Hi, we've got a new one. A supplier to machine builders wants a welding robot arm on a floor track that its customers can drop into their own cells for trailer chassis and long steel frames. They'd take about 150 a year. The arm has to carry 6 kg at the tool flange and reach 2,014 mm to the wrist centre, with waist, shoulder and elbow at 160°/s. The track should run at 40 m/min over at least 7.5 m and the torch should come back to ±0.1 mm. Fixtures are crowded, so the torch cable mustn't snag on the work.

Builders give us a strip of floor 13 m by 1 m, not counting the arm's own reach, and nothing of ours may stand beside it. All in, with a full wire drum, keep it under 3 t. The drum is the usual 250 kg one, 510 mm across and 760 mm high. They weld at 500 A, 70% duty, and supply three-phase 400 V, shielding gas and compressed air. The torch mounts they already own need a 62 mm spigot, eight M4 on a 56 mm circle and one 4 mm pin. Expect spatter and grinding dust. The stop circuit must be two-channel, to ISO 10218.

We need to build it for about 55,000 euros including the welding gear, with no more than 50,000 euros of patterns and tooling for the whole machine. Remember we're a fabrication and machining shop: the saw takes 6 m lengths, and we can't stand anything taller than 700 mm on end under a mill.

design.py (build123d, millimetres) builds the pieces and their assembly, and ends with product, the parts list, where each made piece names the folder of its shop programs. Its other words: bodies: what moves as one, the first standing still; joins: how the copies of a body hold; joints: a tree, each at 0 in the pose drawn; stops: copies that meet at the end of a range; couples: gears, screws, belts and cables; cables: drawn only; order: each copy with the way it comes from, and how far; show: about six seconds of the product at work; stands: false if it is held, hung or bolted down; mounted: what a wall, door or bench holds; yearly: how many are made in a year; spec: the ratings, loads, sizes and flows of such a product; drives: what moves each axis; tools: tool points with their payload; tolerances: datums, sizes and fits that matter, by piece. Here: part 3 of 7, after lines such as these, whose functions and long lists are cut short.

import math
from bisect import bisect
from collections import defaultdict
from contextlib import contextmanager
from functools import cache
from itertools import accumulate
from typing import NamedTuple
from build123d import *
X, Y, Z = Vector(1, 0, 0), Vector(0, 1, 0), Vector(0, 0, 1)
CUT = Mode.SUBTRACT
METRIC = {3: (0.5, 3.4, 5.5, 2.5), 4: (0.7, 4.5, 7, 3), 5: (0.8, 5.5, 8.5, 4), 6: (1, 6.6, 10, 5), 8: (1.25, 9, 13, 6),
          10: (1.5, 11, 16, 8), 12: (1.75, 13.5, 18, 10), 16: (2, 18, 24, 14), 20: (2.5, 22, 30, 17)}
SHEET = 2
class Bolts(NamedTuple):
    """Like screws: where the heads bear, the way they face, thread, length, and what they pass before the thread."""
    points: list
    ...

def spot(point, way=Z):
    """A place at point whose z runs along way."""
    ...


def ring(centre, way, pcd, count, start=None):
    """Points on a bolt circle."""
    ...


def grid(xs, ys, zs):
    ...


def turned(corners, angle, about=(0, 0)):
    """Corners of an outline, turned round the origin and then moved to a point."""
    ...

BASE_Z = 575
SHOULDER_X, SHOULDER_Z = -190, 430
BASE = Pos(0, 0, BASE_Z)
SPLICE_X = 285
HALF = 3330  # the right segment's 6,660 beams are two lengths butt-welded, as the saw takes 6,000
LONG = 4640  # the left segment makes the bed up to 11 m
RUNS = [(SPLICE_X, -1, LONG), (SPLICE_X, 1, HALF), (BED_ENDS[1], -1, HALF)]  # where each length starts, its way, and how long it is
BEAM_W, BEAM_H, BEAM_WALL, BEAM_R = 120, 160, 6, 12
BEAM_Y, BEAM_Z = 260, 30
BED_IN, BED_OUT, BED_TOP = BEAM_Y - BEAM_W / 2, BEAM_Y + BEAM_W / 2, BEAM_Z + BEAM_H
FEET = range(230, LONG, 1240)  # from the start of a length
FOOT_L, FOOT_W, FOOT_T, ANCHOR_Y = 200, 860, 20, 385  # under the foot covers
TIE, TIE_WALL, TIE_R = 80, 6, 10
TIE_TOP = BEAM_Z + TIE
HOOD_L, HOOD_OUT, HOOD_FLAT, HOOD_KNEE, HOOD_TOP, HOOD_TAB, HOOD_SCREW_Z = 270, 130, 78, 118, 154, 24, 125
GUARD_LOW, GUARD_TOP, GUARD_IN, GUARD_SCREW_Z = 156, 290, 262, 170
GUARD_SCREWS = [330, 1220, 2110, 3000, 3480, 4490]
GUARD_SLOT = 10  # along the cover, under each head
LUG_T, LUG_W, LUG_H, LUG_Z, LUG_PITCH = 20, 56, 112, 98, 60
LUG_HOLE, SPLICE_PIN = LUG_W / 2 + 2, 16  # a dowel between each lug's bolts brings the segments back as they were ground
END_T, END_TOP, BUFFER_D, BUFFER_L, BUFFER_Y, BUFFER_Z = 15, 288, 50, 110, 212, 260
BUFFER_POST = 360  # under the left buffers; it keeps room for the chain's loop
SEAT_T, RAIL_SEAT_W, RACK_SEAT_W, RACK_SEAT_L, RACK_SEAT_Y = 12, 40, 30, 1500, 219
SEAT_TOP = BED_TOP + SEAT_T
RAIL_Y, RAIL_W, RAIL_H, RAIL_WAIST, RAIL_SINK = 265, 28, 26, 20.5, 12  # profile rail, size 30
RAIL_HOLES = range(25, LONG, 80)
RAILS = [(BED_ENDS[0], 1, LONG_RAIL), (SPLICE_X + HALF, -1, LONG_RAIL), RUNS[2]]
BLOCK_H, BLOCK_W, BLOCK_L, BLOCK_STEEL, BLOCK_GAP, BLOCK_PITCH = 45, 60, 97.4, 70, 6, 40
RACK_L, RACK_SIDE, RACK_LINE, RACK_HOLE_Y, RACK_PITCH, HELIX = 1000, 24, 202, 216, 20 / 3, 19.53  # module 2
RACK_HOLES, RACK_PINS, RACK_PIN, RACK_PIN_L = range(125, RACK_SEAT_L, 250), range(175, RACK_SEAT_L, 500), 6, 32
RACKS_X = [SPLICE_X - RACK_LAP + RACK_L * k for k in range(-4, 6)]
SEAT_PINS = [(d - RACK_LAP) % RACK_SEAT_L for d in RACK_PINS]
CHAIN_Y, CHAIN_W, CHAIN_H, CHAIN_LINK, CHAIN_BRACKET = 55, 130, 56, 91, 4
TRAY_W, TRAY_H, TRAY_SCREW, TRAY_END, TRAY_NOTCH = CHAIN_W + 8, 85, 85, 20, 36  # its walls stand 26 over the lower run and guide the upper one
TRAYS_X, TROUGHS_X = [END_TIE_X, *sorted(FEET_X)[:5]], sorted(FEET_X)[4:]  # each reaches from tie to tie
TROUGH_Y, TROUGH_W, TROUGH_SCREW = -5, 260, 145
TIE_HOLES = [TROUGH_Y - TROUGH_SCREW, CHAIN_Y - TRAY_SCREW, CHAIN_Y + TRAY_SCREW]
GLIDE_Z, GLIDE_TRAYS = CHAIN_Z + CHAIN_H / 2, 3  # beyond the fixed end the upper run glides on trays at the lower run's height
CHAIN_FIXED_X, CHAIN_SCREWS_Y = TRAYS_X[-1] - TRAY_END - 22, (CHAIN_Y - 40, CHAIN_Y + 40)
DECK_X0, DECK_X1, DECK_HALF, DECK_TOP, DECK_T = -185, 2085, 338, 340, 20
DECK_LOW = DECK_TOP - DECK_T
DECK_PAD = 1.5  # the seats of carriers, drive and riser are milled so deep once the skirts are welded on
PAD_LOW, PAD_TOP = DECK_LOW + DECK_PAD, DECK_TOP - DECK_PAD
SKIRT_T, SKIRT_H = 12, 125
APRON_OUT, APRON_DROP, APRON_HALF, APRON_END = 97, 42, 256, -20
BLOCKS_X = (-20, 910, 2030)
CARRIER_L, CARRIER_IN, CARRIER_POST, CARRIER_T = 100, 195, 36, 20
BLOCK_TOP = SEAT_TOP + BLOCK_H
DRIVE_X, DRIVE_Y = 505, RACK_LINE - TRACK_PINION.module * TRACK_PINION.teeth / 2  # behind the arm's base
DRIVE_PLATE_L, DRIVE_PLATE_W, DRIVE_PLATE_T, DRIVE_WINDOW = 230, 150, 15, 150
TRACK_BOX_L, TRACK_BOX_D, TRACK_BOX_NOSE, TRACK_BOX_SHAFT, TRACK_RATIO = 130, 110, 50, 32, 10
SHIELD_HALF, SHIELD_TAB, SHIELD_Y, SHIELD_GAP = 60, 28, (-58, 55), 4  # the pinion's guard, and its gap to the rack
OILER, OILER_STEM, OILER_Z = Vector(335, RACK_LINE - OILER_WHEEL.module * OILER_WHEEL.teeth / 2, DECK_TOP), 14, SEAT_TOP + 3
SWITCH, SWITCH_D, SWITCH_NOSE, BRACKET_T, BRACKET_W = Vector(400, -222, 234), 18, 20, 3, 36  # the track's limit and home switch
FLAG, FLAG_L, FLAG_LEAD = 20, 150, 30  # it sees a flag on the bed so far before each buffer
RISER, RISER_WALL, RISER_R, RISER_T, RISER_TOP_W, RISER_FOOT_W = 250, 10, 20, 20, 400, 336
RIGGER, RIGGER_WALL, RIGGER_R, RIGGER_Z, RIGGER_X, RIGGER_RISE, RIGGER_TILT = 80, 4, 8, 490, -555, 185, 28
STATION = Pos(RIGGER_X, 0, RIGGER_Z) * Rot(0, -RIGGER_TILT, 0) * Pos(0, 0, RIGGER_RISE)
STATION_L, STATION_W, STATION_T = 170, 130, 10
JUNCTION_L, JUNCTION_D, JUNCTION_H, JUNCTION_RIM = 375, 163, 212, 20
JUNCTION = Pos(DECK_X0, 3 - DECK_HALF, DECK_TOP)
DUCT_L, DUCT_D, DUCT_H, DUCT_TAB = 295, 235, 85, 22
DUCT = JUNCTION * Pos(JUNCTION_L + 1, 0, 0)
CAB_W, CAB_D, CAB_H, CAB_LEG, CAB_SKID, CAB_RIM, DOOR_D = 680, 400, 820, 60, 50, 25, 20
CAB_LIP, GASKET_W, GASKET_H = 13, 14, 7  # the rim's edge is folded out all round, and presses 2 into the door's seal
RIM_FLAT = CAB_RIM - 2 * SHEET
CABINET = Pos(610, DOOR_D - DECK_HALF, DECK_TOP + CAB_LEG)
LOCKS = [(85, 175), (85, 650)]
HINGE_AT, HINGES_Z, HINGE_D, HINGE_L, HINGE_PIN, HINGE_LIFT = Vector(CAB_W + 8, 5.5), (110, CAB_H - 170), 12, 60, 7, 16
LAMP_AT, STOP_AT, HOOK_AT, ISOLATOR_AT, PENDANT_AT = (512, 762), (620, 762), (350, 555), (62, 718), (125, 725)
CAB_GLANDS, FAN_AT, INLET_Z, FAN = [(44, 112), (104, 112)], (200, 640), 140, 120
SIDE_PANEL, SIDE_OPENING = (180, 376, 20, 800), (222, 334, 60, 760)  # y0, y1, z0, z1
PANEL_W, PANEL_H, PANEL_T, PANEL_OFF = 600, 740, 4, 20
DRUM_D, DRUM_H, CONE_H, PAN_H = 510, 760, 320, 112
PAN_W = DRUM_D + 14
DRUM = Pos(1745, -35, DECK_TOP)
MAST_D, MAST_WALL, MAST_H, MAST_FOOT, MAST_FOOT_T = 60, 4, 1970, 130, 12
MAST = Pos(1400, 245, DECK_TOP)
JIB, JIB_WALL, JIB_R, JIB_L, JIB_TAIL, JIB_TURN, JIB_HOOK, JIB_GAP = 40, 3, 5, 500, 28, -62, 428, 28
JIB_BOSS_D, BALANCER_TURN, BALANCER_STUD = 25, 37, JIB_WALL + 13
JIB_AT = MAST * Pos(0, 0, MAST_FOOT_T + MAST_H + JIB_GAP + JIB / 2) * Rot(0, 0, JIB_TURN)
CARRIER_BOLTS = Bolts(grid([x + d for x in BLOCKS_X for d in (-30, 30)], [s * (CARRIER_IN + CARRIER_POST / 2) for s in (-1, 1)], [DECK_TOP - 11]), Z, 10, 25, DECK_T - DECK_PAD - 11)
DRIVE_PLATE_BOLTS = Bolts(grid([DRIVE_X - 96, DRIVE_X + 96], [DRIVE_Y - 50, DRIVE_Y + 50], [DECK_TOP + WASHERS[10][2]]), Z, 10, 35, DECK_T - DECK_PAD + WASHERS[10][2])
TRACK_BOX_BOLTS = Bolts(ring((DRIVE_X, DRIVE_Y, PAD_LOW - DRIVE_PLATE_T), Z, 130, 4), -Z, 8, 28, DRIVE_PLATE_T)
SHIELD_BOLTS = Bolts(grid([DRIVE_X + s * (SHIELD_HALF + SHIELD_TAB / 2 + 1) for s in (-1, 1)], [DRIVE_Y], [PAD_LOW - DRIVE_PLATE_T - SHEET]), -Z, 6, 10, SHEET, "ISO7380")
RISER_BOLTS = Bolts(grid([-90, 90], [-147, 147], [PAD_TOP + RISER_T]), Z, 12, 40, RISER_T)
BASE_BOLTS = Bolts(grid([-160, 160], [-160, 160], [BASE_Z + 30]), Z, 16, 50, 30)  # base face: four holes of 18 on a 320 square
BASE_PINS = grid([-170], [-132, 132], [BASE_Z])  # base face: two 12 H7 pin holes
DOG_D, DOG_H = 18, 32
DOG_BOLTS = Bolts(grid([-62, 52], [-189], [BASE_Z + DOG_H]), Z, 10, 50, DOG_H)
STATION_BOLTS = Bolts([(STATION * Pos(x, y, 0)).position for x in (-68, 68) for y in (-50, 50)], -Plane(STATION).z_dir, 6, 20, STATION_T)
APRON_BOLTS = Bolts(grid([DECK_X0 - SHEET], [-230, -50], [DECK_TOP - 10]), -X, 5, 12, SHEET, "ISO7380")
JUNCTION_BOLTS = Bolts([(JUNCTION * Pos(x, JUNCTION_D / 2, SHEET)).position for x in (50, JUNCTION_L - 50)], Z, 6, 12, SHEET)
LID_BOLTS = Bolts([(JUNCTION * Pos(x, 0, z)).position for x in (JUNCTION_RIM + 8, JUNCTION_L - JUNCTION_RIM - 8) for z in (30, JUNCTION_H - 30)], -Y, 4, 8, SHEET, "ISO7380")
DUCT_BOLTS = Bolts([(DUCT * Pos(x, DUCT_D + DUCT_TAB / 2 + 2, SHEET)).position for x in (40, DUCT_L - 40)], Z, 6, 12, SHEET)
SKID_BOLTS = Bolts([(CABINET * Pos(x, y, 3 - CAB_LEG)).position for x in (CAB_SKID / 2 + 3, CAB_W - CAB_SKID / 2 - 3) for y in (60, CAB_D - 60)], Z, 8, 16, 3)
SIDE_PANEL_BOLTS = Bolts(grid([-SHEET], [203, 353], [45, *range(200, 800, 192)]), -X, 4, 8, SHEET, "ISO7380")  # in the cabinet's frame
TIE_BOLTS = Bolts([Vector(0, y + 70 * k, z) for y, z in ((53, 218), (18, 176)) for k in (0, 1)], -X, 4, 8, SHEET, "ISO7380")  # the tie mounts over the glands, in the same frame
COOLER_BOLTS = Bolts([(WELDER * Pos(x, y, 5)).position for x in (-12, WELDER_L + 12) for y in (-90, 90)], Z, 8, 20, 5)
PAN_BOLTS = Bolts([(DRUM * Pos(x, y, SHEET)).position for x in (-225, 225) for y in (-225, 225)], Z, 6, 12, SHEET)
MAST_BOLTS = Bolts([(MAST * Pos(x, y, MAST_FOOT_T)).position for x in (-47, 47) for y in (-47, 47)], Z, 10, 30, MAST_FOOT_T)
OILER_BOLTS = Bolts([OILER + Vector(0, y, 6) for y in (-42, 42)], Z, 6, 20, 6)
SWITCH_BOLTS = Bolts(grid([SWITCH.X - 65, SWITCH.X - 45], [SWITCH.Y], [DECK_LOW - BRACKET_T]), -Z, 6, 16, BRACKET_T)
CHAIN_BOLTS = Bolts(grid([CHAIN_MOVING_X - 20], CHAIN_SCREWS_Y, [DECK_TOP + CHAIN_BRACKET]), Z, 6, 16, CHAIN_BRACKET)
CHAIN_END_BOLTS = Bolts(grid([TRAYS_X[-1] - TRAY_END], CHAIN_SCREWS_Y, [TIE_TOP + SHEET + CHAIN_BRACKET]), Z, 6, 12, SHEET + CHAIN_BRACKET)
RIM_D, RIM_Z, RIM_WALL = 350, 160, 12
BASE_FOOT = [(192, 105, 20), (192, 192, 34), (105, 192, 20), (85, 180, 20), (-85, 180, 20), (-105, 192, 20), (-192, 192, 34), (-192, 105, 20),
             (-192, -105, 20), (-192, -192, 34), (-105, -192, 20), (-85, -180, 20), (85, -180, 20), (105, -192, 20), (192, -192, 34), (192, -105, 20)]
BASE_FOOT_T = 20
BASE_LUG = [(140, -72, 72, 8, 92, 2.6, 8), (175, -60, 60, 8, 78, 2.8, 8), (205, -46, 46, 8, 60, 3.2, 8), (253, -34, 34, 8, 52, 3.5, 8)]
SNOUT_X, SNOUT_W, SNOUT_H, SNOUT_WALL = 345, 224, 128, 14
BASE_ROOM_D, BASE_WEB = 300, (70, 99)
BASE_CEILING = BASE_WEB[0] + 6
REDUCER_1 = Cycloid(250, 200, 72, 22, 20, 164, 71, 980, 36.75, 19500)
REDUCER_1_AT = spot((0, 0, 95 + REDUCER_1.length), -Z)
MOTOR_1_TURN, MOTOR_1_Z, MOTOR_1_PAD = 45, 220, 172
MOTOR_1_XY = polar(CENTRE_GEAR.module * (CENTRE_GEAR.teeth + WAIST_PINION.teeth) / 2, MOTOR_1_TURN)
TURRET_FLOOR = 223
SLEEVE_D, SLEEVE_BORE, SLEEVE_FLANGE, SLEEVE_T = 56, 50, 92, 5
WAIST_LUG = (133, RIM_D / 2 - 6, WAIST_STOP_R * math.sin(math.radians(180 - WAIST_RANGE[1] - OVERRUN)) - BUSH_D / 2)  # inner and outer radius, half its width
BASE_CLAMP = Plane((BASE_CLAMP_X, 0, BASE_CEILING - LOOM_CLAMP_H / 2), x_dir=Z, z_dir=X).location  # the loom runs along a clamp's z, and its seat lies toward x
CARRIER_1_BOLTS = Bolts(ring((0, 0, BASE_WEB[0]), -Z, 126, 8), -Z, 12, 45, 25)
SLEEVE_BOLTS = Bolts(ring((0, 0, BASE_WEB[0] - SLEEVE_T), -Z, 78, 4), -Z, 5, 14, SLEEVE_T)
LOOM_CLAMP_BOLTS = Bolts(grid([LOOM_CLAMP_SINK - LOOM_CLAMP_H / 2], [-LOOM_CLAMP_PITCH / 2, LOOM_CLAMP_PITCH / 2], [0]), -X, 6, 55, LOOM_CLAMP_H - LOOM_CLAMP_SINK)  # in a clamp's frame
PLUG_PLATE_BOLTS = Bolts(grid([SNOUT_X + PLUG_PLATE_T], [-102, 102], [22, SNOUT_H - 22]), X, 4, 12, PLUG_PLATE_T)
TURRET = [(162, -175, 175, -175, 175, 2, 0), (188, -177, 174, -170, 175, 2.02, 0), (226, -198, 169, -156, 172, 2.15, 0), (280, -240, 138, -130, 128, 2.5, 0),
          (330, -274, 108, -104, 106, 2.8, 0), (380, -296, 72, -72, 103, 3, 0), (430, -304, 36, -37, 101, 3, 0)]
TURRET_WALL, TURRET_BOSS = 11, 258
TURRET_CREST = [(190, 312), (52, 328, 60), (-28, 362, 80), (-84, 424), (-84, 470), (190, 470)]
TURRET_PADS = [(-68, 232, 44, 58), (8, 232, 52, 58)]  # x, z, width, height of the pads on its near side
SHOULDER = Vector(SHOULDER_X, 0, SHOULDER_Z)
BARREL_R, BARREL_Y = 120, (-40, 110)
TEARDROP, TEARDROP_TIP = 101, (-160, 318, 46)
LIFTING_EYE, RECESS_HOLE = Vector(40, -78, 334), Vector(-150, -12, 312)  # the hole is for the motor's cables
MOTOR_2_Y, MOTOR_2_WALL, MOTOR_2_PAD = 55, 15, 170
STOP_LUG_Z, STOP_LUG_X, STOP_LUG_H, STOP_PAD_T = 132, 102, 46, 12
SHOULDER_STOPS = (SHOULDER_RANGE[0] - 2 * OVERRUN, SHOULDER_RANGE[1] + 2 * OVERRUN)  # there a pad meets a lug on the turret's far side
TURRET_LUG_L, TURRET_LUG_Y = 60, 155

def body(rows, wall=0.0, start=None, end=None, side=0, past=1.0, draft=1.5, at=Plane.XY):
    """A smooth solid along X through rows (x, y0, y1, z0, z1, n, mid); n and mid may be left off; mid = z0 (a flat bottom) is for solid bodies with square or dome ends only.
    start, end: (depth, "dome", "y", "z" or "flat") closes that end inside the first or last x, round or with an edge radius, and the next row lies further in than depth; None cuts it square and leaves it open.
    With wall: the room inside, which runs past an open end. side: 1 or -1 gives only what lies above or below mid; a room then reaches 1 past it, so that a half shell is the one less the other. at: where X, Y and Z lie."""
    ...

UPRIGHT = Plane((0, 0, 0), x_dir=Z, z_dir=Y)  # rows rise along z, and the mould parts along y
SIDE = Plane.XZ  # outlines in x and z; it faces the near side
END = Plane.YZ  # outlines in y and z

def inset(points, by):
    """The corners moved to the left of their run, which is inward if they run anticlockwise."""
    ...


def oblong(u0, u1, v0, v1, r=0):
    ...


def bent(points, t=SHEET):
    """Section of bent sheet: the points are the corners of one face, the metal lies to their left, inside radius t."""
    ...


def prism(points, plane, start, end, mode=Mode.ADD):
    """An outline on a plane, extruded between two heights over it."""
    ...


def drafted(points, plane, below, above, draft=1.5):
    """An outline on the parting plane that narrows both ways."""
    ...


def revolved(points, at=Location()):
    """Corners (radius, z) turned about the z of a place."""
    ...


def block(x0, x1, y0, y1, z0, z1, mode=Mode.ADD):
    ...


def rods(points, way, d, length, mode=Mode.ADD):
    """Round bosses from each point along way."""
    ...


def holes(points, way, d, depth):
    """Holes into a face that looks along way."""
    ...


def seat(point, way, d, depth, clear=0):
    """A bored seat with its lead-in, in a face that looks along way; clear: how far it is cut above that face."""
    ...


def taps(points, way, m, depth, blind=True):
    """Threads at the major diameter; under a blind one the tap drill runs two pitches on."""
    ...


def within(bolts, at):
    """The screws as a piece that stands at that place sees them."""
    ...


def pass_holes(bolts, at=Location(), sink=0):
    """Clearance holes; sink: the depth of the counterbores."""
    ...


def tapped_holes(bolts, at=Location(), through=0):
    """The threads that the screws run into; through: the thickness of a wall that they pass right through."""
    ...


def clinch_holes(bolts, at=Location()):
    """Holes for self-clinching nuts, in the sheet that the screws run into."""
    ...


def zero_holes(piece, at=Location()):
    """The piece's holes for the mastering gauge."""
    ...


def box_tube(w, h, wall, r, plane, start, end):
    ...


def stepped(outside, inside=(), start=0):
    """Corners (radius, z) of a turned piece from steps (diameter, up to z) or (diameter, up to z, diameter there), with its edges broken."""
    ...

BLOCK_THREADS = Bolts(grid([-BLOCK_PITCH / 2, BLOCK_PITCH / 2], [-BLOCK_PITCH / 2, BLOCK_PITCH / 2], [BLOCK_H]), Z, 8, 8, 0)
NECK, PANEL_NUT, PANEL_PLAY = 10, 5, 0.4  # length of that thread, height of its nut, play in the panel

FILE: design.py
def make_hinge_pin():
    """The lower half of a lift-off hinge about z; its leaf lies on the cabinet's side."""
    with BuildPart() as half:
        add(revolved(stepped([(HINGE_D, HINGE_L / 2), (HINGE_PIN - 0.08, HINGE_L / 2 + HINGE_LIFT)])))
        block(CAB_W - HINGE_AT.X, 0, -1.5, 6, 0, HINGE_L / 2 - 1)
    return half.part


def make_hinge_socket():
    """The upper half; its leaf reaches forward to the door's edge."""
    side = CAB_W - HINGE_AT.X
    with BuildPart() as half:
        rods([(0, 0, HINGE_L / 2)], Z, HINGE_D, HINGE_L / 2)
        prism([(side, -20), (side + 4, -20), (4, -4), (-4, -3), (side, -7)], Plane.XY, HINGE_L / 2 + 1, HINGE_L)
        rods([(0, 0, HINGE_L / 2)], Z, HINGE_PIN, HINGE_LIFT + 2, CUT)
    return half.part


def make_fan():
    """It draws through a mat in its frame, and keeps the cabinet above the room's pressure; the mat is left out."""
    mat, depth = 14, 52
    with BuildPart() as fan:
        prism(oblong(-FAN / 2, FAN / 2, -FAN / 2, FAN / 2, 6), Plane.XY, 0, depth)
        rods([(0, 0, 0)], Z, FAN - 6, depth, CUT)
        rods([(0, 0, mat + 2)], Z, 46, depth - mat - 4)
        for k in range(7):
            prism(oblong(20, FAN / 2 - 2, -1, 1), Plane.XY.rotated((0, 0, 360 * k / 7)), mat + 6, depth - 6)
        for r in range(29, FAN // 2 - 4, 7):  # finger guard
            add(revolved(oblong(r, r + 2, depth - 2, depth)))
        for w, h in ((FAN - 2, 3), (3, FAN - 2)):
            block(-w / 2, w / 2, -h / 2, h / 2, depth - 3, depth)
        taps(ring((0, 0, 0), Z, FAN_PCD, 4), -Z, 4, 12)
    return fan.part


def make_air_filter():
    """The frame with its grid; the mat is left out."""
    with BuildPart() as frame:
        prism(oblong(-FAN / 2, FAN / 2, -FAN / 2, FAN / 2, 6), Plane.XY, 0, 14)
        rods([(0, 0, 0)], Z, FAN - 6, 14, CUT)
        for y in range(-48, 49, 8):
            block(1 - FAN / 2, FAN / 2 - 1, y - 1, y + 1, 12, 14)
        taps(ring((0, 0, 0), Z, FAN_PCD, 4), -Z, 4, 10)
    return frame.part


FAN_PCD = 148.5


def make_module(w, h, d):
    """A drive, supply or relay for the mounting panel: its back is z = 0, with a lug at top and bottom."""
    with BuildPart() as module:
        block(-w / 2, w / 2, -h / 2, h / 2, 0, d)
        block(-w / 2, w / 2, -h / 2 - 14, h / 2 + 14, 0, 3)
        block(6 - w / 2, 6 - w / 2 + min(18, w - 12), 10 - h / 2, h / 2 - 25, d, d + 10)
        for k in range(int(w // 12)):  # cooling slots
            block(4 + 12 * k - w / 2, 8 + 12 * k - w / 2, -h / 2, h / 2, 6, d * 0.3, CUT)
        holes([(0, y, 3) for y in (-h / 2 - 7, h / 2 + 7)], Z, 4.5, 3)
    return module.part


# ---------------------------------------------------------------- track

def up_to(length, places):
    return [d for d in places if d < length]


def along_bed(places, runs=RUNS):
    return sorted(x + way * d for x, way, length in runs for d in up_to(length, places))


def both_ends(ties):
    return [x for start, end in zip(ties, ties[1:]) for x in (start + TRAY_END, end - TRAY_END)]


HOOD_SCREWS = [foot + s * (HOOD_L / 2 + HOOD_TAB / 2 + 1) for foot in FEET for s in (-1, 1)]
GUARD_BOLTS = [Bolts(grid(along_bed(GUARD_SCREWS), [s * (BED_OUT + SHEET)], [GUARD_SCREW_Z]), Y * s, 6, 10, SHEET, "ISO7380") for s in (-1, 1)]
HOOD_BOLTS = [Bolts(grid(along_bed(HOOD_SCREWS), [s * (BED_OUT + SHEET)], [HOOD_SCREW_Z]), Y * s, 6, 10, SHEET, "ISO7380") for s in (-1, 1)]
RAIL_BOLTS = Bolts(grid(along_bed(RAIL_HOLES, RAILS), [-RAIL_Y, RAIL_Y], [SEAT_TOP + RAIL_H - RAIL_SINK]), Z, 8, 25, RAIL_H - RAIL_SINK)
RACK_BOLTS = Bolts(grid([x + d for x in RACKS_X for d in up_to(RACK_L, RACK_HOLES)], [RACK_HOLE_Y], [SEAT_TOP + RACK_SIDE - 7]), Z, 6, 25, RACK_SIDE - 7)
TRAY_BOLTS = Bolts(grid(both_ends(TRAYS_X), TIE_HOLES[1:], [TIE_TOP + SHEET]), Z, 6, 10, SHEET, "ISO7380")
TROUGH_BOLTS = Bolts(grid(both_ends(TROUGHS_X), TIE_HOLES[::2], [TIE_TOP + SHEET]), Z, 6, 10, SHEET, "ISO7380")
SPLICE_BOLTS = Bolts(grid([SPLICE_X - LUG_T], [s * (BED_OUT + LUG_HOLE) for s in (-1, 1)], [LUG_Z - LUG_PITCH / 2, LUG_Z + LUG_PITCH / 2]), -X, 16, 60, 2 * LUG_T)


def bed_beam(length):
    """It is tapped on both sides alike, and serves as a near or a far beam."""
    with BuildPart() as beam:
        box_tube(BEAM_W, BEAM_H, BEAM_WALL, BEAM_R, END, 0, length)
        for side in (-1, 1):
            for places, z in ((GUARD_SCREWS, GUARD_SCREW_Z), (HOOD_SCREWS, HOOD_SCREW_Z)):
                taps(grid(up_to(length, places), [side * BEAM_W / 2], [z - BEAM_Z - BEAM_H / 2]), Y * side, 6, BEAM_WALL, blind=False)
    return beam.part


def make_bed_beam():
    return bed_beam(HALF)


def make_long_bed_beam():
    return bed_beam(LONG)


def make_cross_tie():
    with BuildPart() as tie:
        box_tube(TIE, TIE, TIE_WALL, TIE_R, SIDE, -BED_IN, BED_IN)
        taps(grid([-TRAY_END, TRAY_END], [*TIE_HOLES, *CHAIN_SCREWS_Y], [TIE / 2]), Z, 6, TIE_WALL, blind=False)
    return tie.part


def make_foot_plate():
    with BuildPart() as plate:
        prism(oblong(-FOOT_L / 2, FOOT_L / 2, -FOOT_W / 2, FOOT_W / 2, 15), Plane.XY, 0, FOOT_T)
        taps(grid([0], [-ANCHOR_Y, ANCHOR_Y], [FOOT_T]), Z, 20, FOOT_T, blind=False)
    return plate.part


def rail_seat(start, way, length):
    places = [(x - start) * way for x in along_bed(RAIL_HOLES, RAILS)]
    with BuildPart() as bar:
        block(0, length, -RAIL_SEAT_W / 2, RAIL_SEAT_W / 2, 0, SEAT_T)
        taps(grid([d for d in places if 0 < d < length], [0], [SEAT_T]), Z, 8, SEAT_T, blind=False)
    return bar.part


def make_rail_seat():
    return rail_seat(*RUNS[1])


def make_long_rail_seat():
    return rail_seat(*RUNS[0])

def make_rack_seat():
    with BuildPart() as bar:
        block(0, RACK_SEAT_L, -RACK_SEAT_W / 2, RACK_SEAT_W / 2, 0, SEAT_T)
        taps(grid(RACK_HOLES, [RACK_HOLE_Y - RACK_SEAT_Y], [SEAT_T]), Z, 6, SEAT_T, blind=False)
        holes(grid(SEAT_PINS, [RACK_HOLE_Y - RACK_SEAT_Y], [SEAT_T]), Z, RACK_PIN, SEAT_T)
    return bar.part


def make_splice_lug():
    with BuildPart() as lug:
        prism([(0, -LUG_H / 2), (LUG_W, -LUG_H / 2, 8), (LUG_W, LUG_H / 2, 8), (0, LUG_H / 2)], Plane.XY, -LUG_T / 2, LUG_T / 2)
        holes(grid([LUG_HOLE], [-LUG_PITCH / 2, LUG_PITCH / 2], [LUG_T / 2]), Z, 18, LUG_T)
        holes([(LUG_HOLE, 0, LUG_T / 2)], Z, SPLICE_PIN, LUG_T)
    return lug.part


def make_switch_flag():
    with BuildPart() as flag:
        block(0, FLAG_L, -FLAG / 2, FLAG / 2, 0, FLAG)
    return flag.part


def make_end_plate():
    with BuildPart() as plate:
        side = [(BED_OUT, 0, 6), (BED_OUT, END_TOP - BEAM_Z, 6), (BUFFER_Y - 40, END_TOP - BEAM_Z, 6), (BUFFER_Y - 60, BEAM_H, 10)]
        prism(side + [(-u, v, r) for u, v, r in side[::-1]], Plane.XY, 0, END_T)
        taps(grid([-BUFFER_Y, BUFFER_Y], [BUFFER_Z - BEAM_Z], [END_T]), Z, 10, END_T, blind=False)
    return plate.part


def make_buffer_post():
    with BuildPart() as post:
        rods([(0, 0, 0)], Z, BUFFER_D, BUFFER_POST)
        taps([(0, 0, BUFFER_POST)], Z, 10, END_T + 3)
    return post.part


def guide_cover(start, end):
    """It lies on the beam's outer face y = 0, and reaches in over the rail toward y."""
    with BuildPart() as cover:
        prism(bent([(0, GUARD_LOW), (0, GUARD_TOP - SHEET), (BED_OUT - GUARD_IN, GUARD_TOP - SHEET)]), END, 1, end - start - 1)
        with BuildSketch(SIDE):
            with Locations(*[(x - start, GUARD_SCREW_Z) for x in GUARD_SCREWS if start < x < end]):
                SlotOverall(GUARD_SLOT, METRIC[6][1])
        extrude(amount=SHEET, mode=CUT)
    return cover.part


def make_guide_cover():
    return guide_cover(0, HALF)


def make_short_guide_cover():
    return guide_cover(HALF, LONG)


def make_foot_cover():
    """It lies on the beam's outer face y = 0, and stands out toward -y."""
    half, tab = HOOD_L / 2, HOOD_L / 2 + HOOD_TAB
    crown = [(-SHEET - 1, HOOD_TOP), (-HOOD_FLAT, HOOD_TOP), (-HOOD_OUT, HOOD_KNEE), (-HOOD_OUT, 3)]
    with BuildPart() as cover:
        prism(bent([(-tab, -SHEET), (-half, -SHEET), (-half, -HOOD_OUT), (half, -HOOD_OUT), (half, -SHEET), (tab, -SHEET)]), Plane.XY, 3, HOOD_TOP)
        prism([(-HOOD_OUT - 1, HOOD_KNEE - 6), (4 - HOOD_OUT, HOOD_KNEE - 6), (4 - HOOD_OUT, HOOD_KNEE + 2), (-HOOD_FLAT, HOOD_TOP - 1), (1, HOOD_TOP - 1), (1, HOOD_TOP + 1), (-HOOD_OUT - 1, HOOD_TOP + 1)], END, -tab, tab, CUT)
        prism(bent(crown), END, 2 * SHEET - half, half - 2 * SHEET)
        holes(grid([s * (half + HOOD_TAB / 2 + 1) for s in (-1, 1)], [-SHEET], [HOOD_SCREW_Z]), -Y, 6.6, SHEET)
    return cover.part


def channel(height):
    return bent([(-TRAY_W / 2, height), (-TRAY_W / 2, 0), (TRAY_W / 2, 0), (TRAY_W / 2, height)])


def chain_tray(length):
    """At each end its walls stop short, and the floor reaches out to the screws."""
    floor, tab = TRAY_W / 2 - 2 * SHEET, TRAY_SCREW + 12
    with BuildPart() as tray:
        prism(channel(TRAY_H), END, TRAY_NOTCH, length - TRAY_NOTCH)
        block(1, length - 1, -floor, floor, 0, SHEET)
        for start in (1, length + 2 * SHEET - TRAY_NOTCH):
            prism(oblong(start, start + TRAY_NOTCH - 2 * SHEET - 1, -tab, tab, 5), Plane.XY, 0, SHEET)
        holes(grid(both_ends([0, length]), [-TRAY_SCREW, TRAY_SCREW], [SHEET]), Z, 6.6, SHEET)
    return tray.part


def make_chain_tray():
    return chain_tray(FEET.step)


def make_end_tray():
    return chain_tray(TRAYS_X[1] - TRAYS_X[0])


def make_anchor_tray():
    """It bridges the splice, and holds the chain's fixed end."""
    with BuildPart() as tray:
        add(chain_tray(TRAYS_X[-1] - TRAYS_X[-2]))
        pass_holes(CHAIN_END_BOLTS, Pos(TRAYS_X[-2], CHAIN_Y, TIE_TOP))
    return tray.part


def make_trough_cover():
    half, lip, top = TROUGH_W / 2, TROUGH_SCREW + 14, GLIDE_Z - SHEET - TIE_TOP
    with BuildPart() as cover:
        prism(bent([(-lip, 0), (SHEET - half, 0), (SHEET - half, top - SHEET), (half - SHEET, top - SHEET), (half - SHEET, 0), (lip, 0)]), END, 1, FEET.step - 1)
        pass_holes(TROUGH_BOLTS._replace(points=TROUGH_BOLTS.points[:4]), Pos(TROUGHS_X[0], TROUGH_Y, TIE_TOP))
    return cover.part


def make_glide_tray():
    with BuildPart() as tray:
        prism(channel(TIE_TOP + TRAY_H - GLIDE_Z + SHEET), END, 1, FEET.step - 1)
    return tray.part


# ---------------------------------------------------------------- carriage

DECK_AT = Pos(0, 0, DECK_LOW)
DECK_THREADS = [RISER_BOLTS, JUNCTION_BOLTS, DUCT_BOLTS, SKID_BOLTS, COOLER_BOLTS, PAN_BOLTS, MAST_BOLTS, OILER_BOLTS, CHAIN_BOLTS, SWITCH_BOLTS]
RISER_FOOT = oblong(-RISER / 2 - 5, RISER / 2 + 5, -RISER_FOOT_W / 2 + 3, RISER_FOOT_W / 2 - 3, 12)


def pad(x, y, length, width):
    """A milled seat for a face of that size."""
    return oblong(x - length / 2 - 6, x + length / 2 + 6, y - width / 2 - 6, y + width / 2 + 6, 12)


LOW_PADS = [pad(x, s * (CARRIER_IN + CARRIER_POST / 2), CARRIER_L, CARRIER_POST) for x in BLOCKS_X for s in (-1, 1)] + [pad(DRIVE_X, DRIVE_Y, DRIVE_PLATE_L, DRIVE_PLATE_W)]
RISER_PAD = inset(RISER_FOOT, -3)


def deck_blank():
    with BuildPart() as blank:
        block(DECK_X0, DECK_X1, -DECK_HALF, DECK_HALF, 0, DECK_T)
        prism(oblong(DRIVE_X - DRIVE_WINDOW / 2, DRIVE_X + DRIVE_WINDOW / 2, DRIVE_Y - DRIVE_WINDOW / 2, DRIVE_Y + DRIVE_WINDOW / 2, 12), Plane.XY, 0, DECK_T, CUT)
        holes([(OILER.X, OILER.Y, DECK_T)], Z, 58, DECK_T)
        holes([(SWITCH.X, SWITCH.Y, DECK_T)], Z, SKID_WAY, DECK_T)
    return blank.part


def make_deck():
    with BuildPart() as deck:
        add(deck_blank())
        for corners in LOW_PADS:
            prism(corners, Plane.XY, 0, DECK_PAD, CUT)
        prism(RISER_PAD, Plane.XY, DECK_T - DECK_PAD, DECK_T, CUT)
        holes(within(DRIVE_PLATE_BOLTS, DECK_AT).points, Z, 13.5, DRIVE_PLATE_BOLTS.grip)  # wide, so that the pinion can be set into the rack
        pass_holes(CARRIER_BOLTS, DECK_AT, sink=11)
        for bolts in DECK_THREADS:
            tapped_holes(bolts, DECK_AT, through=DECK_T)
        tapped_holes(APRON_BOLTS, DECK_AT)
    return deck.part


def make_skirt():
    with BuildPart() as skirt:
        block(0, DECK_X1 - DECK_X0, -SKIRT_H, 0, 0, SKIRT_T)
    return skirt.part


APRON_AT = Pos(DECK_X0, 0, DECK_TOP)


def make_apron():
    with BuildPart() as apron:
        prism(bent([(-SHEET, 0), (-SHEET, SHEET - APRON_DROP), (-APRON_OUT, SHEET - APRON_DROP)]), SIDE, -APRON_END, APRON_HALF)
        pass_holes(APRON_BOLTS, APRON_AT)
    return apron.part


CARRIER_AT = Pos(BLOCKS_X[0], RAIL_Y, BLOCK_TOP)


def make_block_carrier():
    """It lies on a guide block, under the cover, and reaches up to the deck."""
    post = CARRIER_IN - RAIL_Y
    with BuildPart() as carrier:
        block(-CARRIER_L / 2, CARRIER_L / 2, post, BLOCK_W / 2, 0, CARRIER_T)
        block(-CARRIER_L / 2, CARRIER_L / 2, post, post + CARRIER_POST, 0, PAD_LOW - BLOCK_TOP)
        holes([(p.X, p.Y, CARRIER_T) for p in BLOCK_THREADS.points], Z, 9, CARRIER_T)
        tapped_holes(CARRIER_BOLTS._replace(points=CARRIER_BOLTS.points[1:4:2]), CARRIER_AT)
    return carrier.part


DRIVE_PLATE_AT = Pos(DRIVE_X, DRIVE_Y, PAD_LOW - DRIVE_PLATE_T)


def make_drive_plate():
    with BuildPart() as plate:
        prism(oblong(-DRIVE_PLATE_L / 2, DRIVE_PLATE_L / 2, -DRIVE_PLATE_W / 2, DRIVE_PLATE_W / 2, 10), Plane.XY, 0, DRIVE_PLATE_T)
        seat((0, 0, DRIVE_PLATE_T), Z, TRACK_BOX_D, DRIVE_PLATE_T)
        for bolts in (DRIVE_PLATE_BOLTS, SHIELD_BOLTS):
            tapped_holes(bolts, DRIVE_PLATE_AT, through=DRIVE_PLATE_T)
        pass_holes(TRACK_BOX_BOLTS, DRIVE_PLATE_AT)
    return plate.part


def make_pinion_guard():
    """It hangs under the drive plate and is notched for the rack, so that a hand under the deck doesn't reach the mesh."""
    top, tab = DRIVE_PLATE_AT.position.Z, SHIELD_HALF + SHIELD_TAB
    floor, (back, front) = SEAT_TOP - SHEET - top, SHIELD_Y
    with BuildPart() as guard:
        prism(bent([(tab, 0), (SHIELD_HALF, 0), (SHIELD_HALF, floor), (-SHIELD_HALF, floor), (-SHIELD_HALF, 0), (-tab, 0)]), SIDE, -front, -back - SHEET)
        prism(bent([(0, floor), (back, floor), (back, -SHIELD_GAP)]), END, SHEET - SHIELD_HALF, SHIELD_HALF - SHEET)
        block(-tab, tab, RACK_LINE - 2 - SHIELD_GAP - DRIVE_Y, front, floor - SHEET, SEAT_TOP + RACK_SIDE + SHIELD_GAP - top, CUT)
        pass_holes(SHIELD_BOLTS, DRIVE_PLATE_AT)
    return guard.part


def make_switch_bracket():
    """It hangs under the deck, and holds the switch over the near beam."""
    top = DECK_LOW - SWITCH.Z
    with BuildPart() as bracket:
        prism(bent([(22, BRACKET_T), (-25, BRACKET_T), (-25, top), (-76, top)], BRACKET_T), SIDE, -BRACKET_W / 2, BRACKET_W / 2)
        holes([(0, 0, BRACKET_T)], Z, SWITCH_D + PANEL_PLAY, BRACKET_T)
        pass_holes(SWITCH_BOLTS, Pos(SWITCH))
    return bracket.part


RISER_FOOT_AT, RISER_TOP_AT = Pos(0, 0, PAD_TOP), Pos(0, 0, BASE_Z - RISER_T)
RISER_H = BASE_Z - PAD_TOP - 2 * RISER_T


def make_riser_foot():
    with BuildPart() as plate:
        prism(RISER_FOOT, Plane.XY, 0, RISER_T)
        holes([(0, 0, RISER_T)], Z, 160, RISER_T)
        pass_holes(RISER_BOLTS, RISER_FOOT_AT)
    return plate.part


def make_riser_tube():
    with BuildPart() as tube:
        box_tube(RISER, RISER, RISER_WALL, RISER_R, Plane.XY, 0, RISER_H)
    return tube.part


def make_riser_top():
    half = RISER_TOP_W / 2
    with BuildPart() as plate:
        prism(oblong(-half, half, -half, half, 15), Plane.XY, 0, RISER_T)
        holes([(0, 0, RISER_T)], Z, 160, RISER_T)
        holes([p - RISER_TOP_AT.position for p in BASE_PINS], Z, 12, RISER_T)
        for bolts in (BASE_BOLTS, DOG_BOLTS):
            tapped_holes(bolts, RISER_TOP_AT, through=RISER_T)
    return plate.part


DOG = stepped([(DOG_D, DOG_H)], [(11, DOG_H)])


def make_stop_dog():
    """The arm's base is slid against two of these as it is lowered onto its pins."""
    with BuildPart() as dog:
        add(revolved(DOG))
    return dog.part


RIGGER_MITRE = (90 - RIGGER_TILT) / 2


def outrigger(length, mitre):
    """Box tube along z, square at its far end and mitred through the origin."""
    rise = RIGGER * math.tan(math.radians(mitre))
    with BuildPart() as tube:
        box_tube(RIGGER, RIGGER, RIGGER_WALL, RIGGER_R, Plane.XY, -RIGGER, length)
        prism([(-RIGGER, -rise), (-RIGGER, -2 * RIGGER), (RIGGER, -2 * RIGGER), (RIGGER, rise)], SIDE, -RIGGER, RIGGER, CUT)
    return tube.part


def make_outrigger_beam():
    return outrigger(-RIGGER_X - RISER / 2, -RIGGER_MITRE)


def make_outrigger_post():
    return outrigger(RIGGER_RISE, RIGGER_MITRE)


def make_station_plate():
    with BuildPart() as plate:
        prism(oblong(-STATION_L / 2, STATION_L / 2, -STATION_W / 2, STATION_W / 2, 6), Plane.XY, 0, STATION_T)
        pass_holes(STATION_BOLTS, STATION)
    return plate.part


def pan(w, d, h, plane=Plane.XY, t=SHEET):
    """Sheet with its four edges folded up, h high, from the plane's origin; the corners are welded."""
    across = Plane(plane.origin, x_dir=plane.x_dir, z_dir=-plane.y_dir)
    along = Plane(plane.origin, x_dir=plane.y_dir, z_dir=plane.x_dir)
    prism(bent([(0, h), (0, 0), (w, 0), (w, h)], t), across, 2 * t - d, -2 * t)
    prism(bent([(0, h), (0, 0), (d, 0), (d, h)], t), along, 2 * t, w - 2 * t)


# where cables pass the junction box's walls and the duct's top
GROMMET, JUNCTION_WAYS, DUCT_WAY = 50, [spot((JUNCTION_L, JUNCTION_D / 2, 45), X), spot((34, JUNCTION_D, 34), Y)], Pos(DUCT_L - 55, DUCT_D - 45, DUCT_H)


def make_junction_box():
    """The ends and the rims for the lid are folded from the back; the front looks along -y."""
    rim = JUNCTION_RIM + 16
    with BuildPart() as box:
        prism(bent([(rim, SHEET), (0, SHEET), (0, JUNCTION_D), (JUNCTION_L, JUNCTION_D), (JUNCTION_L, SHEET), (JUNCTION_L - rim, SHEET)][::-1]), Plane.XY, SHEET, JUNCTION_H - SHEET)
        clinch_holes(LID_BOLTS, JUNCTION)
        for way in JUNCTION_WAYS:
            holes([way.position], Plane(way).z_dir, GROMMET, SHEET)
    return box.part


def make_junction_roof():
    with BuildPart() as plate:
        prism(oblong(0, JUNCTION_L, SHEET, JUNCTION_D, 4), Plane.XY, 0, SHEET)
    return plate.part


def make_junction_floor():
    with BuildPart() as plate:
        add(make_junction_roof())
        pass_holes(JUNCTION_BOLTS, JUNCTION)
    return plate.part


LATCH_AT = (190, 165)


def make_junction_lid():
    with BuildPart() as lid:
        prism(oblong(JUNCTION_RIM, JUNCTION_L - JUNCTION_RIM, 8, JUNCTION_H - 12, 4), SIDE, -SHEET, 0)
        pass_holes(LID_BOLTS, JUNCTION)
        prism(oblong(LATCH_AT[0] - 58, LATCH_AT[0] + 58, LATCH_AT[1] - 12, LATCH_AT[1] + 12, 3), SIDE, -SHEET, 0, CUT)
    return lid.part


def make_latch():
    """Screws hold the lid, and the latch, drawn without its tongue, is its handle."""
    with BuildPart() as latch:
        prism(oblong(-65, 65, -17, 17, 5), Plane.XY, 0, 4)
        block(-57.8, 57.8, -11.8, 11.8, -16, 0)
        block(-62, 62, -8, 8, -6, -SHEET)
        prism(oblong(-56, 22, -10, 10, 3), Plane.XY, 2.5, 4, CUT)
        rods([(42, 0, 4)], Z, 20, 2)
    return latch.part


def make_cable_duct():
    with BuildPart() as duct:
        prism(bent([(0, 0), (0, DUCT_H), (DUCT_D, DUCT_H), (DUCT_D, SHEET), (DUCT_D + DUCT_TAB, SHEET)][::-1]), END, 0, DUCT_L)
        pass_holes(DUCT_BOLTS, DUCT)
        holes([DUCT_WAY.position], Z, GROMMET, SHEET)
    return duct.part


def cabinet_side(y, z, right=False):
    """A place on the cabinet's left or right wall that looks outward."""
    return spot((CAB_W if right else 0, y, z), X if right else -X)


def door_place(x, z):
    return Plane((x, -DOOR_D, z), x_dir=X, z_dir=-Y).location


PANEL_AT = Plane((CAB_W / 2, CAB_D - SHEET - PANEL_OFF, CAB_H / 2), x_dir=X, z_dir=-Y).location
PANEL_POSTS = grid([20 - PANEL_W / 2, PANEL_W / 2 - 20], [20 - PANEL_H / 2, PANEL_H / 2 - 20], [0])
PANEL_BOLTS = Bolts([(PANEL_AT * Pos(p + Z * PANEL_T)).position for p in PANEL_POSTS], -Y, 8, 16, PANEL_T)
FAN_PLACE, FILTER_PLACE = (spot((CAB_W - SHEET, FAN_AT[0], z), -X) for z in (INLET_Z, FAN_AT[1]))
FAN_BOLTS, FILTER_BOLTS = (Bolts(ring((CAB_W, FAN_AT[0], z), X, FAN_PCD, 4), X, 4, 10, SHEET, "ISO7380") for z in (INLET_Z, FAN_AT[1]))
# what the mounting panel carries: width, height, depth, and where
MODULES = {"Servo drive 3 kW": ((80, 180, 180), [(-225, 235), (-135, 235), (-45, 235)]), "Servo drive 1.5 kW": ((55, 160, 150), [(40, 235), (105, 235), (170, 235), (235, 235)]),
           "Motion controller": ((150, 170, 110), [(-190, 0)]), "Power supply": ((60, 125, 115), [(-65, 0)]), "Safety relay": ((45, 100, 110), [(0, 0)]),
           "Contactor": ((46, 80, 90), [(55, 0), (110, 0)]), "Mains filter": ((60, 200, 85), [(-190, -230)]), "Braking resistor": ((60, 215, 30), [(-90, -230)]),
           "Circuit breaker": ((54, 85, 70), [(175, 0)]), "Fuse module": ((36, 90, 70), [(235, 0)]), "Terminal strip": ((220, 50, 45), [(130, -140)]),
           "Welder contactor": ((55, 110, 115), [(-25, -152), (-25, -296)]), "Encoder battery": ((30, 60, 30), [(235, -260)])}
MODULE_BOLTS = Bolts([(PANEL_AT * Pos(x, y + s * (size[1] / 2 + 7), PANEL_T + 3)).position for size, places in MODULES.values() for x, y in places for s in (-1, 1)], -Y, 4, 8, 3)
EARTH_STUDS = {"panel": CABINET * PANEL_AT * Pos(40, -230, PANEL_T), "cabinet": CABINET * Pos(130, 60, SHEET), "door": CABINET * spot((600, SHEET - DOOR_D, 560), Y),
               "deck": Pos(545, -312, DECK_TOP), "bed": spot((TRAYS_X[-1] + TIE / 2, -60, BEAM_Z + TIE / 2), X)}
BRAKE_BOARD, BRAKE_BOARD_XY, BOARD_T, STANDOFF = (100, 70), (130, -270), 1.6, 8
BRAKE_SUPPLY, BRAKE_INPUTS, BRAKE_OUTPUTS = (-38, 0), (0, -26), (0, 26)  # where its plugs stand


def board_holes(size):
    return grid([5 - size[0] / 2, size[0] / 2 - 5], [5 - size[1] / 2, size[1] / 2 - 5], [0])


BRAKE_BOARD_AT = PANEL_AT * Pos(*BRAKE_BOARD_XY, PANEL_T + STANDOFF)
BRAKE_BOARD_BOLTS = Bolts([(BRAKE_BOARD_AT * Pos(p + Z * BOARD_T)).position for p in board_holes(BRAKE_BOARD)], -Y, 3, 14, BOARD_T + STANDOFF)


def make_cabinet_shell():
    walls, lip = [(CAB_W, 0), (CAB_W, CAB_D), (0, CAB_D), (0, 0)], CAB_RIM - SHEET
    with BuildPart() as shell:
        prism(bent([(CAB_W - RIM_FLAT, 0), *walls, (RIM_FLAT, 0)]), Plane.XY, SHEET, CAB_H - SHEET)
        prism(bent([(CAB_W - lip, -CAB_LIP), (CAB_W - lip, 0), *walls, (lip, 0), (lip, -CAB_LIP)]), Plane.XY, RIM_FLAT + 0.5, CAB_H - RIM_FLAT - 0.5)
        holes([cabinet_side(*ISOLATOR_AT).position], -X, 22 + PANEL_PLAY, SHEET)
        holes([cabinet_side(*PENDANT_AT).position], -X, 22 + PANEL_PLAY, SHEET)
        holes([cabinet_side(*p).position for p in CAB_GLANDS], -X, 40 + PANEL_PLAY, SHEET)
        for k in range(-4, 5):  # the fan's inlet, and the outlet over it
            for z in (FAN_AT[1], INLET_Z):
                half = math.sqrt(54 ** 2 - (11 * k) ** 2)
                prism(oblong(FAN_AT[0] - half, FAN_AT[0] + half, z + 11 * k - 3, z + 11 * k + 3, 2.9), END, CAB_W - SHEET, CAB_W, CUT)
        for bolts in (FAN_BOLTS, FILTER_BOLTS, TIE_BOLTS):
            pass_holes(bolts)
        prism(oblong(*SIDE_OPENING, 8), END, 0, SHEET, CUT)
        clinch_holes(SIDE_PANEL_BOLTS)
    return shell.part


def make_side_panel():
    with BuildPart() as panel:
        prism(oblong(*SIDE_PANEL, 4), END, -SHEET, 0)
        pass_holes(SIDE_PANEL_BOLTS)
    return panel.part


def make_cabinet_roof():
    """It is drawn upside down; its rim and lip are welded between the shell's."""
    lip = CAB_RIM - SHEET
    with BuildPart() as plate:
        prism(oblong(0, CAB_W, 0, CAB_D, 4), Plane.XY, 0, SHEET)
        block(RIM_FLAT - SHEET, CAB_W - RIM_FLAT + SHEET, 0, 3 * SHEET, 0, SHEET, CUT)
        for top, end in (([(0, RIM_FLAT)], RIM_FLAT + 0.5), ([(-CAB_LIP, lip), (0, lip)], CAB_RIM + 0.5)):
            prism(bent([*top, (0, 0), (CAB_RIM, 0)]), END, end, CAB_W - end)
    return plate.part


FLOOR_HOLES, KEY_HOLE = [Vector(470, 250, SHEET), Vector(215, 215, SHEET)], 15  # for the harnesses, and for the welder's line in and out
KEY_HOLES = [Vector(p.X, p.Y, SHEET) for p in within(SKID_BOLTS, CABINET).points]
SKID_T, SKID_WAY, SKID_WAYS = 3, 35, grid([0], [128 + 48 * k for k in range(5)], [-CAB_LEG / 2])


def make_cabinet_floor():
    with BuildPart() as plate:
        add(make_cabinet_roof())
        holes(KEY_HOLES, Z, KEY_HOLE, SHEET)
        holes(FLOOR_HOLES, Z, 63 + PANEL_PLAY, SHEET)
    return plate.part


def make_cabinet_skid():
    with BuildPart() as skid:
        prism(bent([(CAB_SKID, 0), (0, 0), (0, -CAB_LEG), (CAB_SKID, -CAB_LEG)], SKID_T), SIDE, -CAB_D, 0)
        holes(grid([CAB_SKID / 2 + 3], [60, CAB_D - 60], [SKID_T - CAB_LEG]), Z, 9, SKID_T)
        holes(grid([CAB_SKID / 2 + 3], [60, CAB_D - 60], [0]), Z, KEY_HOLE, SKID_T)
        holes(SKID_WAYS, -X, SKID_WAY, SKID_T)
    return skid.part


PANEL_POST = stepped([(25, PANEL_OFF)], [(8, PANEL_OFF)])


def make_panel_post():
    with BuildPart() as post:
        add(revolved(PANEL_POST))
    return post.part


def make_mounting_panel():
    with BuildPart() as panel:
        prism(oblong(-PANEL_W / 2, PANEL_W / 2, -PANEL_H / 2, PANEL_H / 2, 5), Plane.XY, 0, PANEL_T)
        pass_holes(PANEL_BOLTS, PANEL_AT)
        for bolts in (MODULE_BOLTS, BRAKE_BOARD_BOLTS):
            tapped_holes(bolts, PANEL_AT, through=PANEL_T)
    return panel.part


def make_cabinet_door():
    """Its face lies on z = 0, and its edges are folded back toward -z."""
    with BuildPart() as door:
        pan(CAB_W, CAB_H, DOOR_D - 1, Plane((CAB_W, 0, 0), x_dir=-X, z_dir=-Z))
        holes([(*p, 0) for p in (*LOCKS, LAMP_AT, STOP_AT)], Z, 22 + PANEL_PLAY, SHEET)
    return door.part


def make_pendant_hook():
    with BuildPart() as hook:
        prism(bent([(0, 60), (0, -45), (-32, -45), (-32, -10)][::-1]), END, -28, 28)
    return hook.part


def bare_board(size):
    with BuildPart() as board:
        prism(oblong(-size[0] / 2, size[0] / 2, -size[1] / 2, size[1] / 2), Plane.XY, 0, BOARD_T)
        rods(board_holes(size), Z, 3.2, BOARD_T, CUT)
    return board.part


def make_brake_board():
    return bare_board(BRAKE_BOARD)


def make_drum_pan():
    half = PAN_W / 2 + SHEET
    with BuildPart() as tray:
        pan(2 * half, 2 * half, PAN_H, Plane.XY.shift_origin((-half, -half, 0)))
        prism(oblong(-105, 105, PAN_H - 58, PAN_H - 26, 15.9), SIDE, -half, half, CUT)
        pass_holes(PAN_BOLTS, DRUM)
    return tray.part


def make_mast_foot():
    with BuildPart() as plate:
        prism(oblong(-MAST_FOOT / 2, MAST_FOOT / 2, -MAST_FOOT / 2, MAST_FOOT / 2, 10), Plane.XY, 0, MAST_FOOT_T)
        holes([(0, 0, MAST_FOOT_T)], Z, 20, MAST_FOOT_T)
        pass_holes(MAST_BOLTS, MAST)
    return plate.part


def make_mast():
    with BuildPart() as mast:
        rods([(0, 0, 0)], Z, MAST_D, MAST_H)
        rods([(0, 0, 0)], Z, MAST_D - 2 * MAST_WALL, MAST_H, CUT)
    return mast.part


MAST_CAP = stepped([(MAST_D - 2 * MAST_WALL - 0.5, 0), (MAST_D + 6, 10), (38, JIB_GAP)], [(12, JIB_GAP)], -14)
JIB_BOLTS = Bolts([(JIB_AT * Pos(0, 0, 28 - JIB / 2)).position], Z, 12, 45, 28)
JIB_BOSS = stepped([(JIB_BOSS_D - 0.1, JIB + 2)], [(13.5, JIB_BOLTS.grip), (19, JIB + 2)])


def make_mast_cap():
    with BuildPart() as cap:
        add(revolved(MAST_CAP))
    return cap.part


def make_jib_boss():
    """It is welded through both walls of the jib, so that the screw clamps solid metal."""
    with BuildPart() as boss:
        add(revolved(JIB_BOSS))
    return boss.part


def make_jib():
    with BuildPart() as jib:
        box_tube(JIB, JIB, JIB_WALL, JIB_R, END, -JIB_TAIL, JIB_L - JIB_TAIL)
        holes([(0, 0, JIB / 2)], Z, JIB_BOSS_D, JIB)
        holes([(JIB_HOOK, 0, -JIB / 2)], -Z, 11, JIB_WALL)
    return jib.part

# ---------------------------------------------------------------- castings: skin (s: stock on machined faces), cored hollows, machining

def base_skin(s=0):
    with BuildPart() as skin:
        add(revolved([(0, -s), (RIM_D / 2 + (RIM_Z + s) / 50, -s), (RIM_D / 2 - s / 50, RIM_Z + s), (0, RIM_Z + s)]))
        add(drafted(BASE_FOOT, Plane.XY, 0, BASE_FOOT_T, 2))
        add(drafted(oblong(100, SNOUT_X + 30, -SNOUT_W / 2 - 2, SNOUT_W / 2 + 2, 8), Plane.XY, 0, SNOUT_H, 1.2))
        if s:
            add(drafted(inset(BASE_FOOT, -s / 30), Plane.XY.offset(-s), 0, s, 2))
            add(drafted(oblong(100, SNOUT_X + 30, -SNOUT_W / 2 - 2.1, SNOUT_W / 2 + 2.1, 8), Plane.XY.offset(-s), 0, s, 2))
        block(SNOUT_X + s, SNOUT_X + 40, -SNOUT_W, SNOUT_W, -10, SNOUT_H + 10, CUT)
        with PolarLocations(0, 4, 45):
            add(body(BASE_LUG, end=(34, "dome"), draft=3))
    return skin.part


def base_hollows(s=0):
    r, well, inner = BASE_ROOM_D / 2, RIM_D / 2 - RIM_WALL, SNOUT_W / 2 - SNOUT_WALL - 4
    with BuildPart() as rooms:
        add(revolved([(0, -10), (r + 8, -10), (r, BASE_CEILING, 12), (86, BASE_CEILING, 3), (80 - s, BASE_WEB[0] - s), (0, BASE_WEB[0] - s)]))
        prism(oblong(-inner, inner, SNOUT_WALL, BASE_WEB[0] - 4, 10), END, 60, 200)
        prism(oblong(-inner, inner, SNOUT_WALL, SNOUT_H - SNOUT_WALL, 10), END, RIM_D / 2 + 4, SNOUT_X + 10)
        add(revolved([(0, BASE_WEB[1] + s), (94 - s, BASE_WEB[1] + s), (100, BASE_WEB[1] - 6, 3), (well - 2, BASE_WEB[1] - 6, 10), (well, RIM_Z + 10), (0, RIM_Z + 10)]))
        rods([(0, 0, 0)], Z, SLEEVE_D - 8, RIM_Z)
        prism(oblong(-WAIST_LUG[1], -WAIST_LUG[0], -WAIST_LUG[2], WAIST_LUG[2], 3), Plane.XY, BASE_WEB[1] - 9, RIM_Z - 2, CUT)
    return rooms.part


def make_base():
    with BuildPart() as base:
        add(base_skin())
        add(base_hollows(), mode=CUT)
        seat((0, 0, BASE_WEB[1]), Z, REDUCER_1.output, BASE_WEB[1] - REDUCER_1_AT.position.Z + REDUCER_1.length)
        seat((0, 0, BASE_WEB[0]), -Z, SLEEVE_D, 40)
        pass_holes(CARRIER_1_BOLTS)
        pass_holes(BASE_BOLTS, BASE)
        rods(within(BASE_BOLTS, BASE).points, Z, 32, 60, CUT)
        holes([p - BASE.position for p in BASE_PINS], -Z, 12, 14)
        tapped_holes(SLEEVE_BOLTS)
        tapped_holes(LOOM_CLAMP_BOLTS, BASE_CLAMP.inverse(), through=BASE_WEB[1] - BASE_CEILING)
        tapped_holes(PLUG_PLATE_BOLTS)
        zero_holes("Base")
    return base.part


def barrel(r, y0, parting, y1, centre, near_edge=0, far_edge=0):
    """A joint's barrel about y, widest at the parting."""
    slope = math.tan(math.radians(1.5))
    return revolved([(0, y0), (r - slope * (parting - y0), y0, near_edge), (r, parting), (r - slope * (y1 - parting), y1, far_edge), (0, y1)], spot(centre, Y))


@cache
def turret_loft():
    return body(TURRET, at=UPRIGHT)


def turret_barrel(s=0):
    return barrel(BARREL_R, BARREL_Y[0], 0, BARREL_Y[1] + s, SHOULDER, near_edge=8)


def turret_pads():
    """The pads on its near side, and on the far side the lugs that stop the upper arm; these are 3.5 larger at the parting, for draft."""
    face, low = STOP_LUG_X + STOP_PAD_T - 3.5, STOP_LUG_Z - STOP_LUG_H / 2
    lugs = [turned(oblong(*sorted((side * face, side * (face + TURRET_LUG_L))), low, low + 40, 8), angle, (SHOULDER_X, SHOULDER_Z)) for side, angle in zip((1, -1), SHOULDER_STOPS)]
    return ([drafted(oblong(x - w / 2 - 4, x + w / 2 + 4, z - h / 2 - 4, z + h / 2 + 4, 9), SIDE, 0, 160) for x, z, w, h in TURRET_PADS]
            + [drafted(corners, SIDE, -TURRET_LUG_Y, 0) for corners in lugs])


def turret_hollows(s=0):
    """What is cut from the loft before the barrel joins it, and what is cut from both."""
    x, z, r = TEARDROP_TIP
    with BuildPart() as back:
        add(body(TURRET, TURRET_WALL, past=10, at=UPRIGHT))
        block(-400, 400, -400, 400, 0, TURRET_FLOOR, CUT)
        extrude(SIDE.offset(-MOTOR_2_Y - TURRET_WALL) * teardrop((SHOULDER_X, SHOULDER_Z), TEARDROP + TURRET_WALL, (x, z), r + TURRET_WALL), amount=300, dir=-Y, mode=CUT)
        prism(TURRET_CREST, SIDE, -200, 200)
        rods([LIFTING_EYE + Z * s], -Z, 32, 120, CUT)
        rods([RECESS_HOLE], X, 40, 75)
        add(revolved([(0, TURRET_FLOOR + 0.5), (MOTOR_1_PAD / 2 + 6, TURRET_FLOOR + 0.5), (MOTOR_1_PAD / 2 + 22, 400), (0, 400)], Pos(*MOTOR_1_XY)))
    with BuildPart() as recess:
        with BuildSketch(SIDE.offset(3 - MOTOR_2_Y)):
            add(teardrop((SHOULDER_X, SHOULDER_Z), TEARDROP, (x, z), r))
        extrude(amount=MOTOR_2_Y + 170)
    return back.part, recess.part
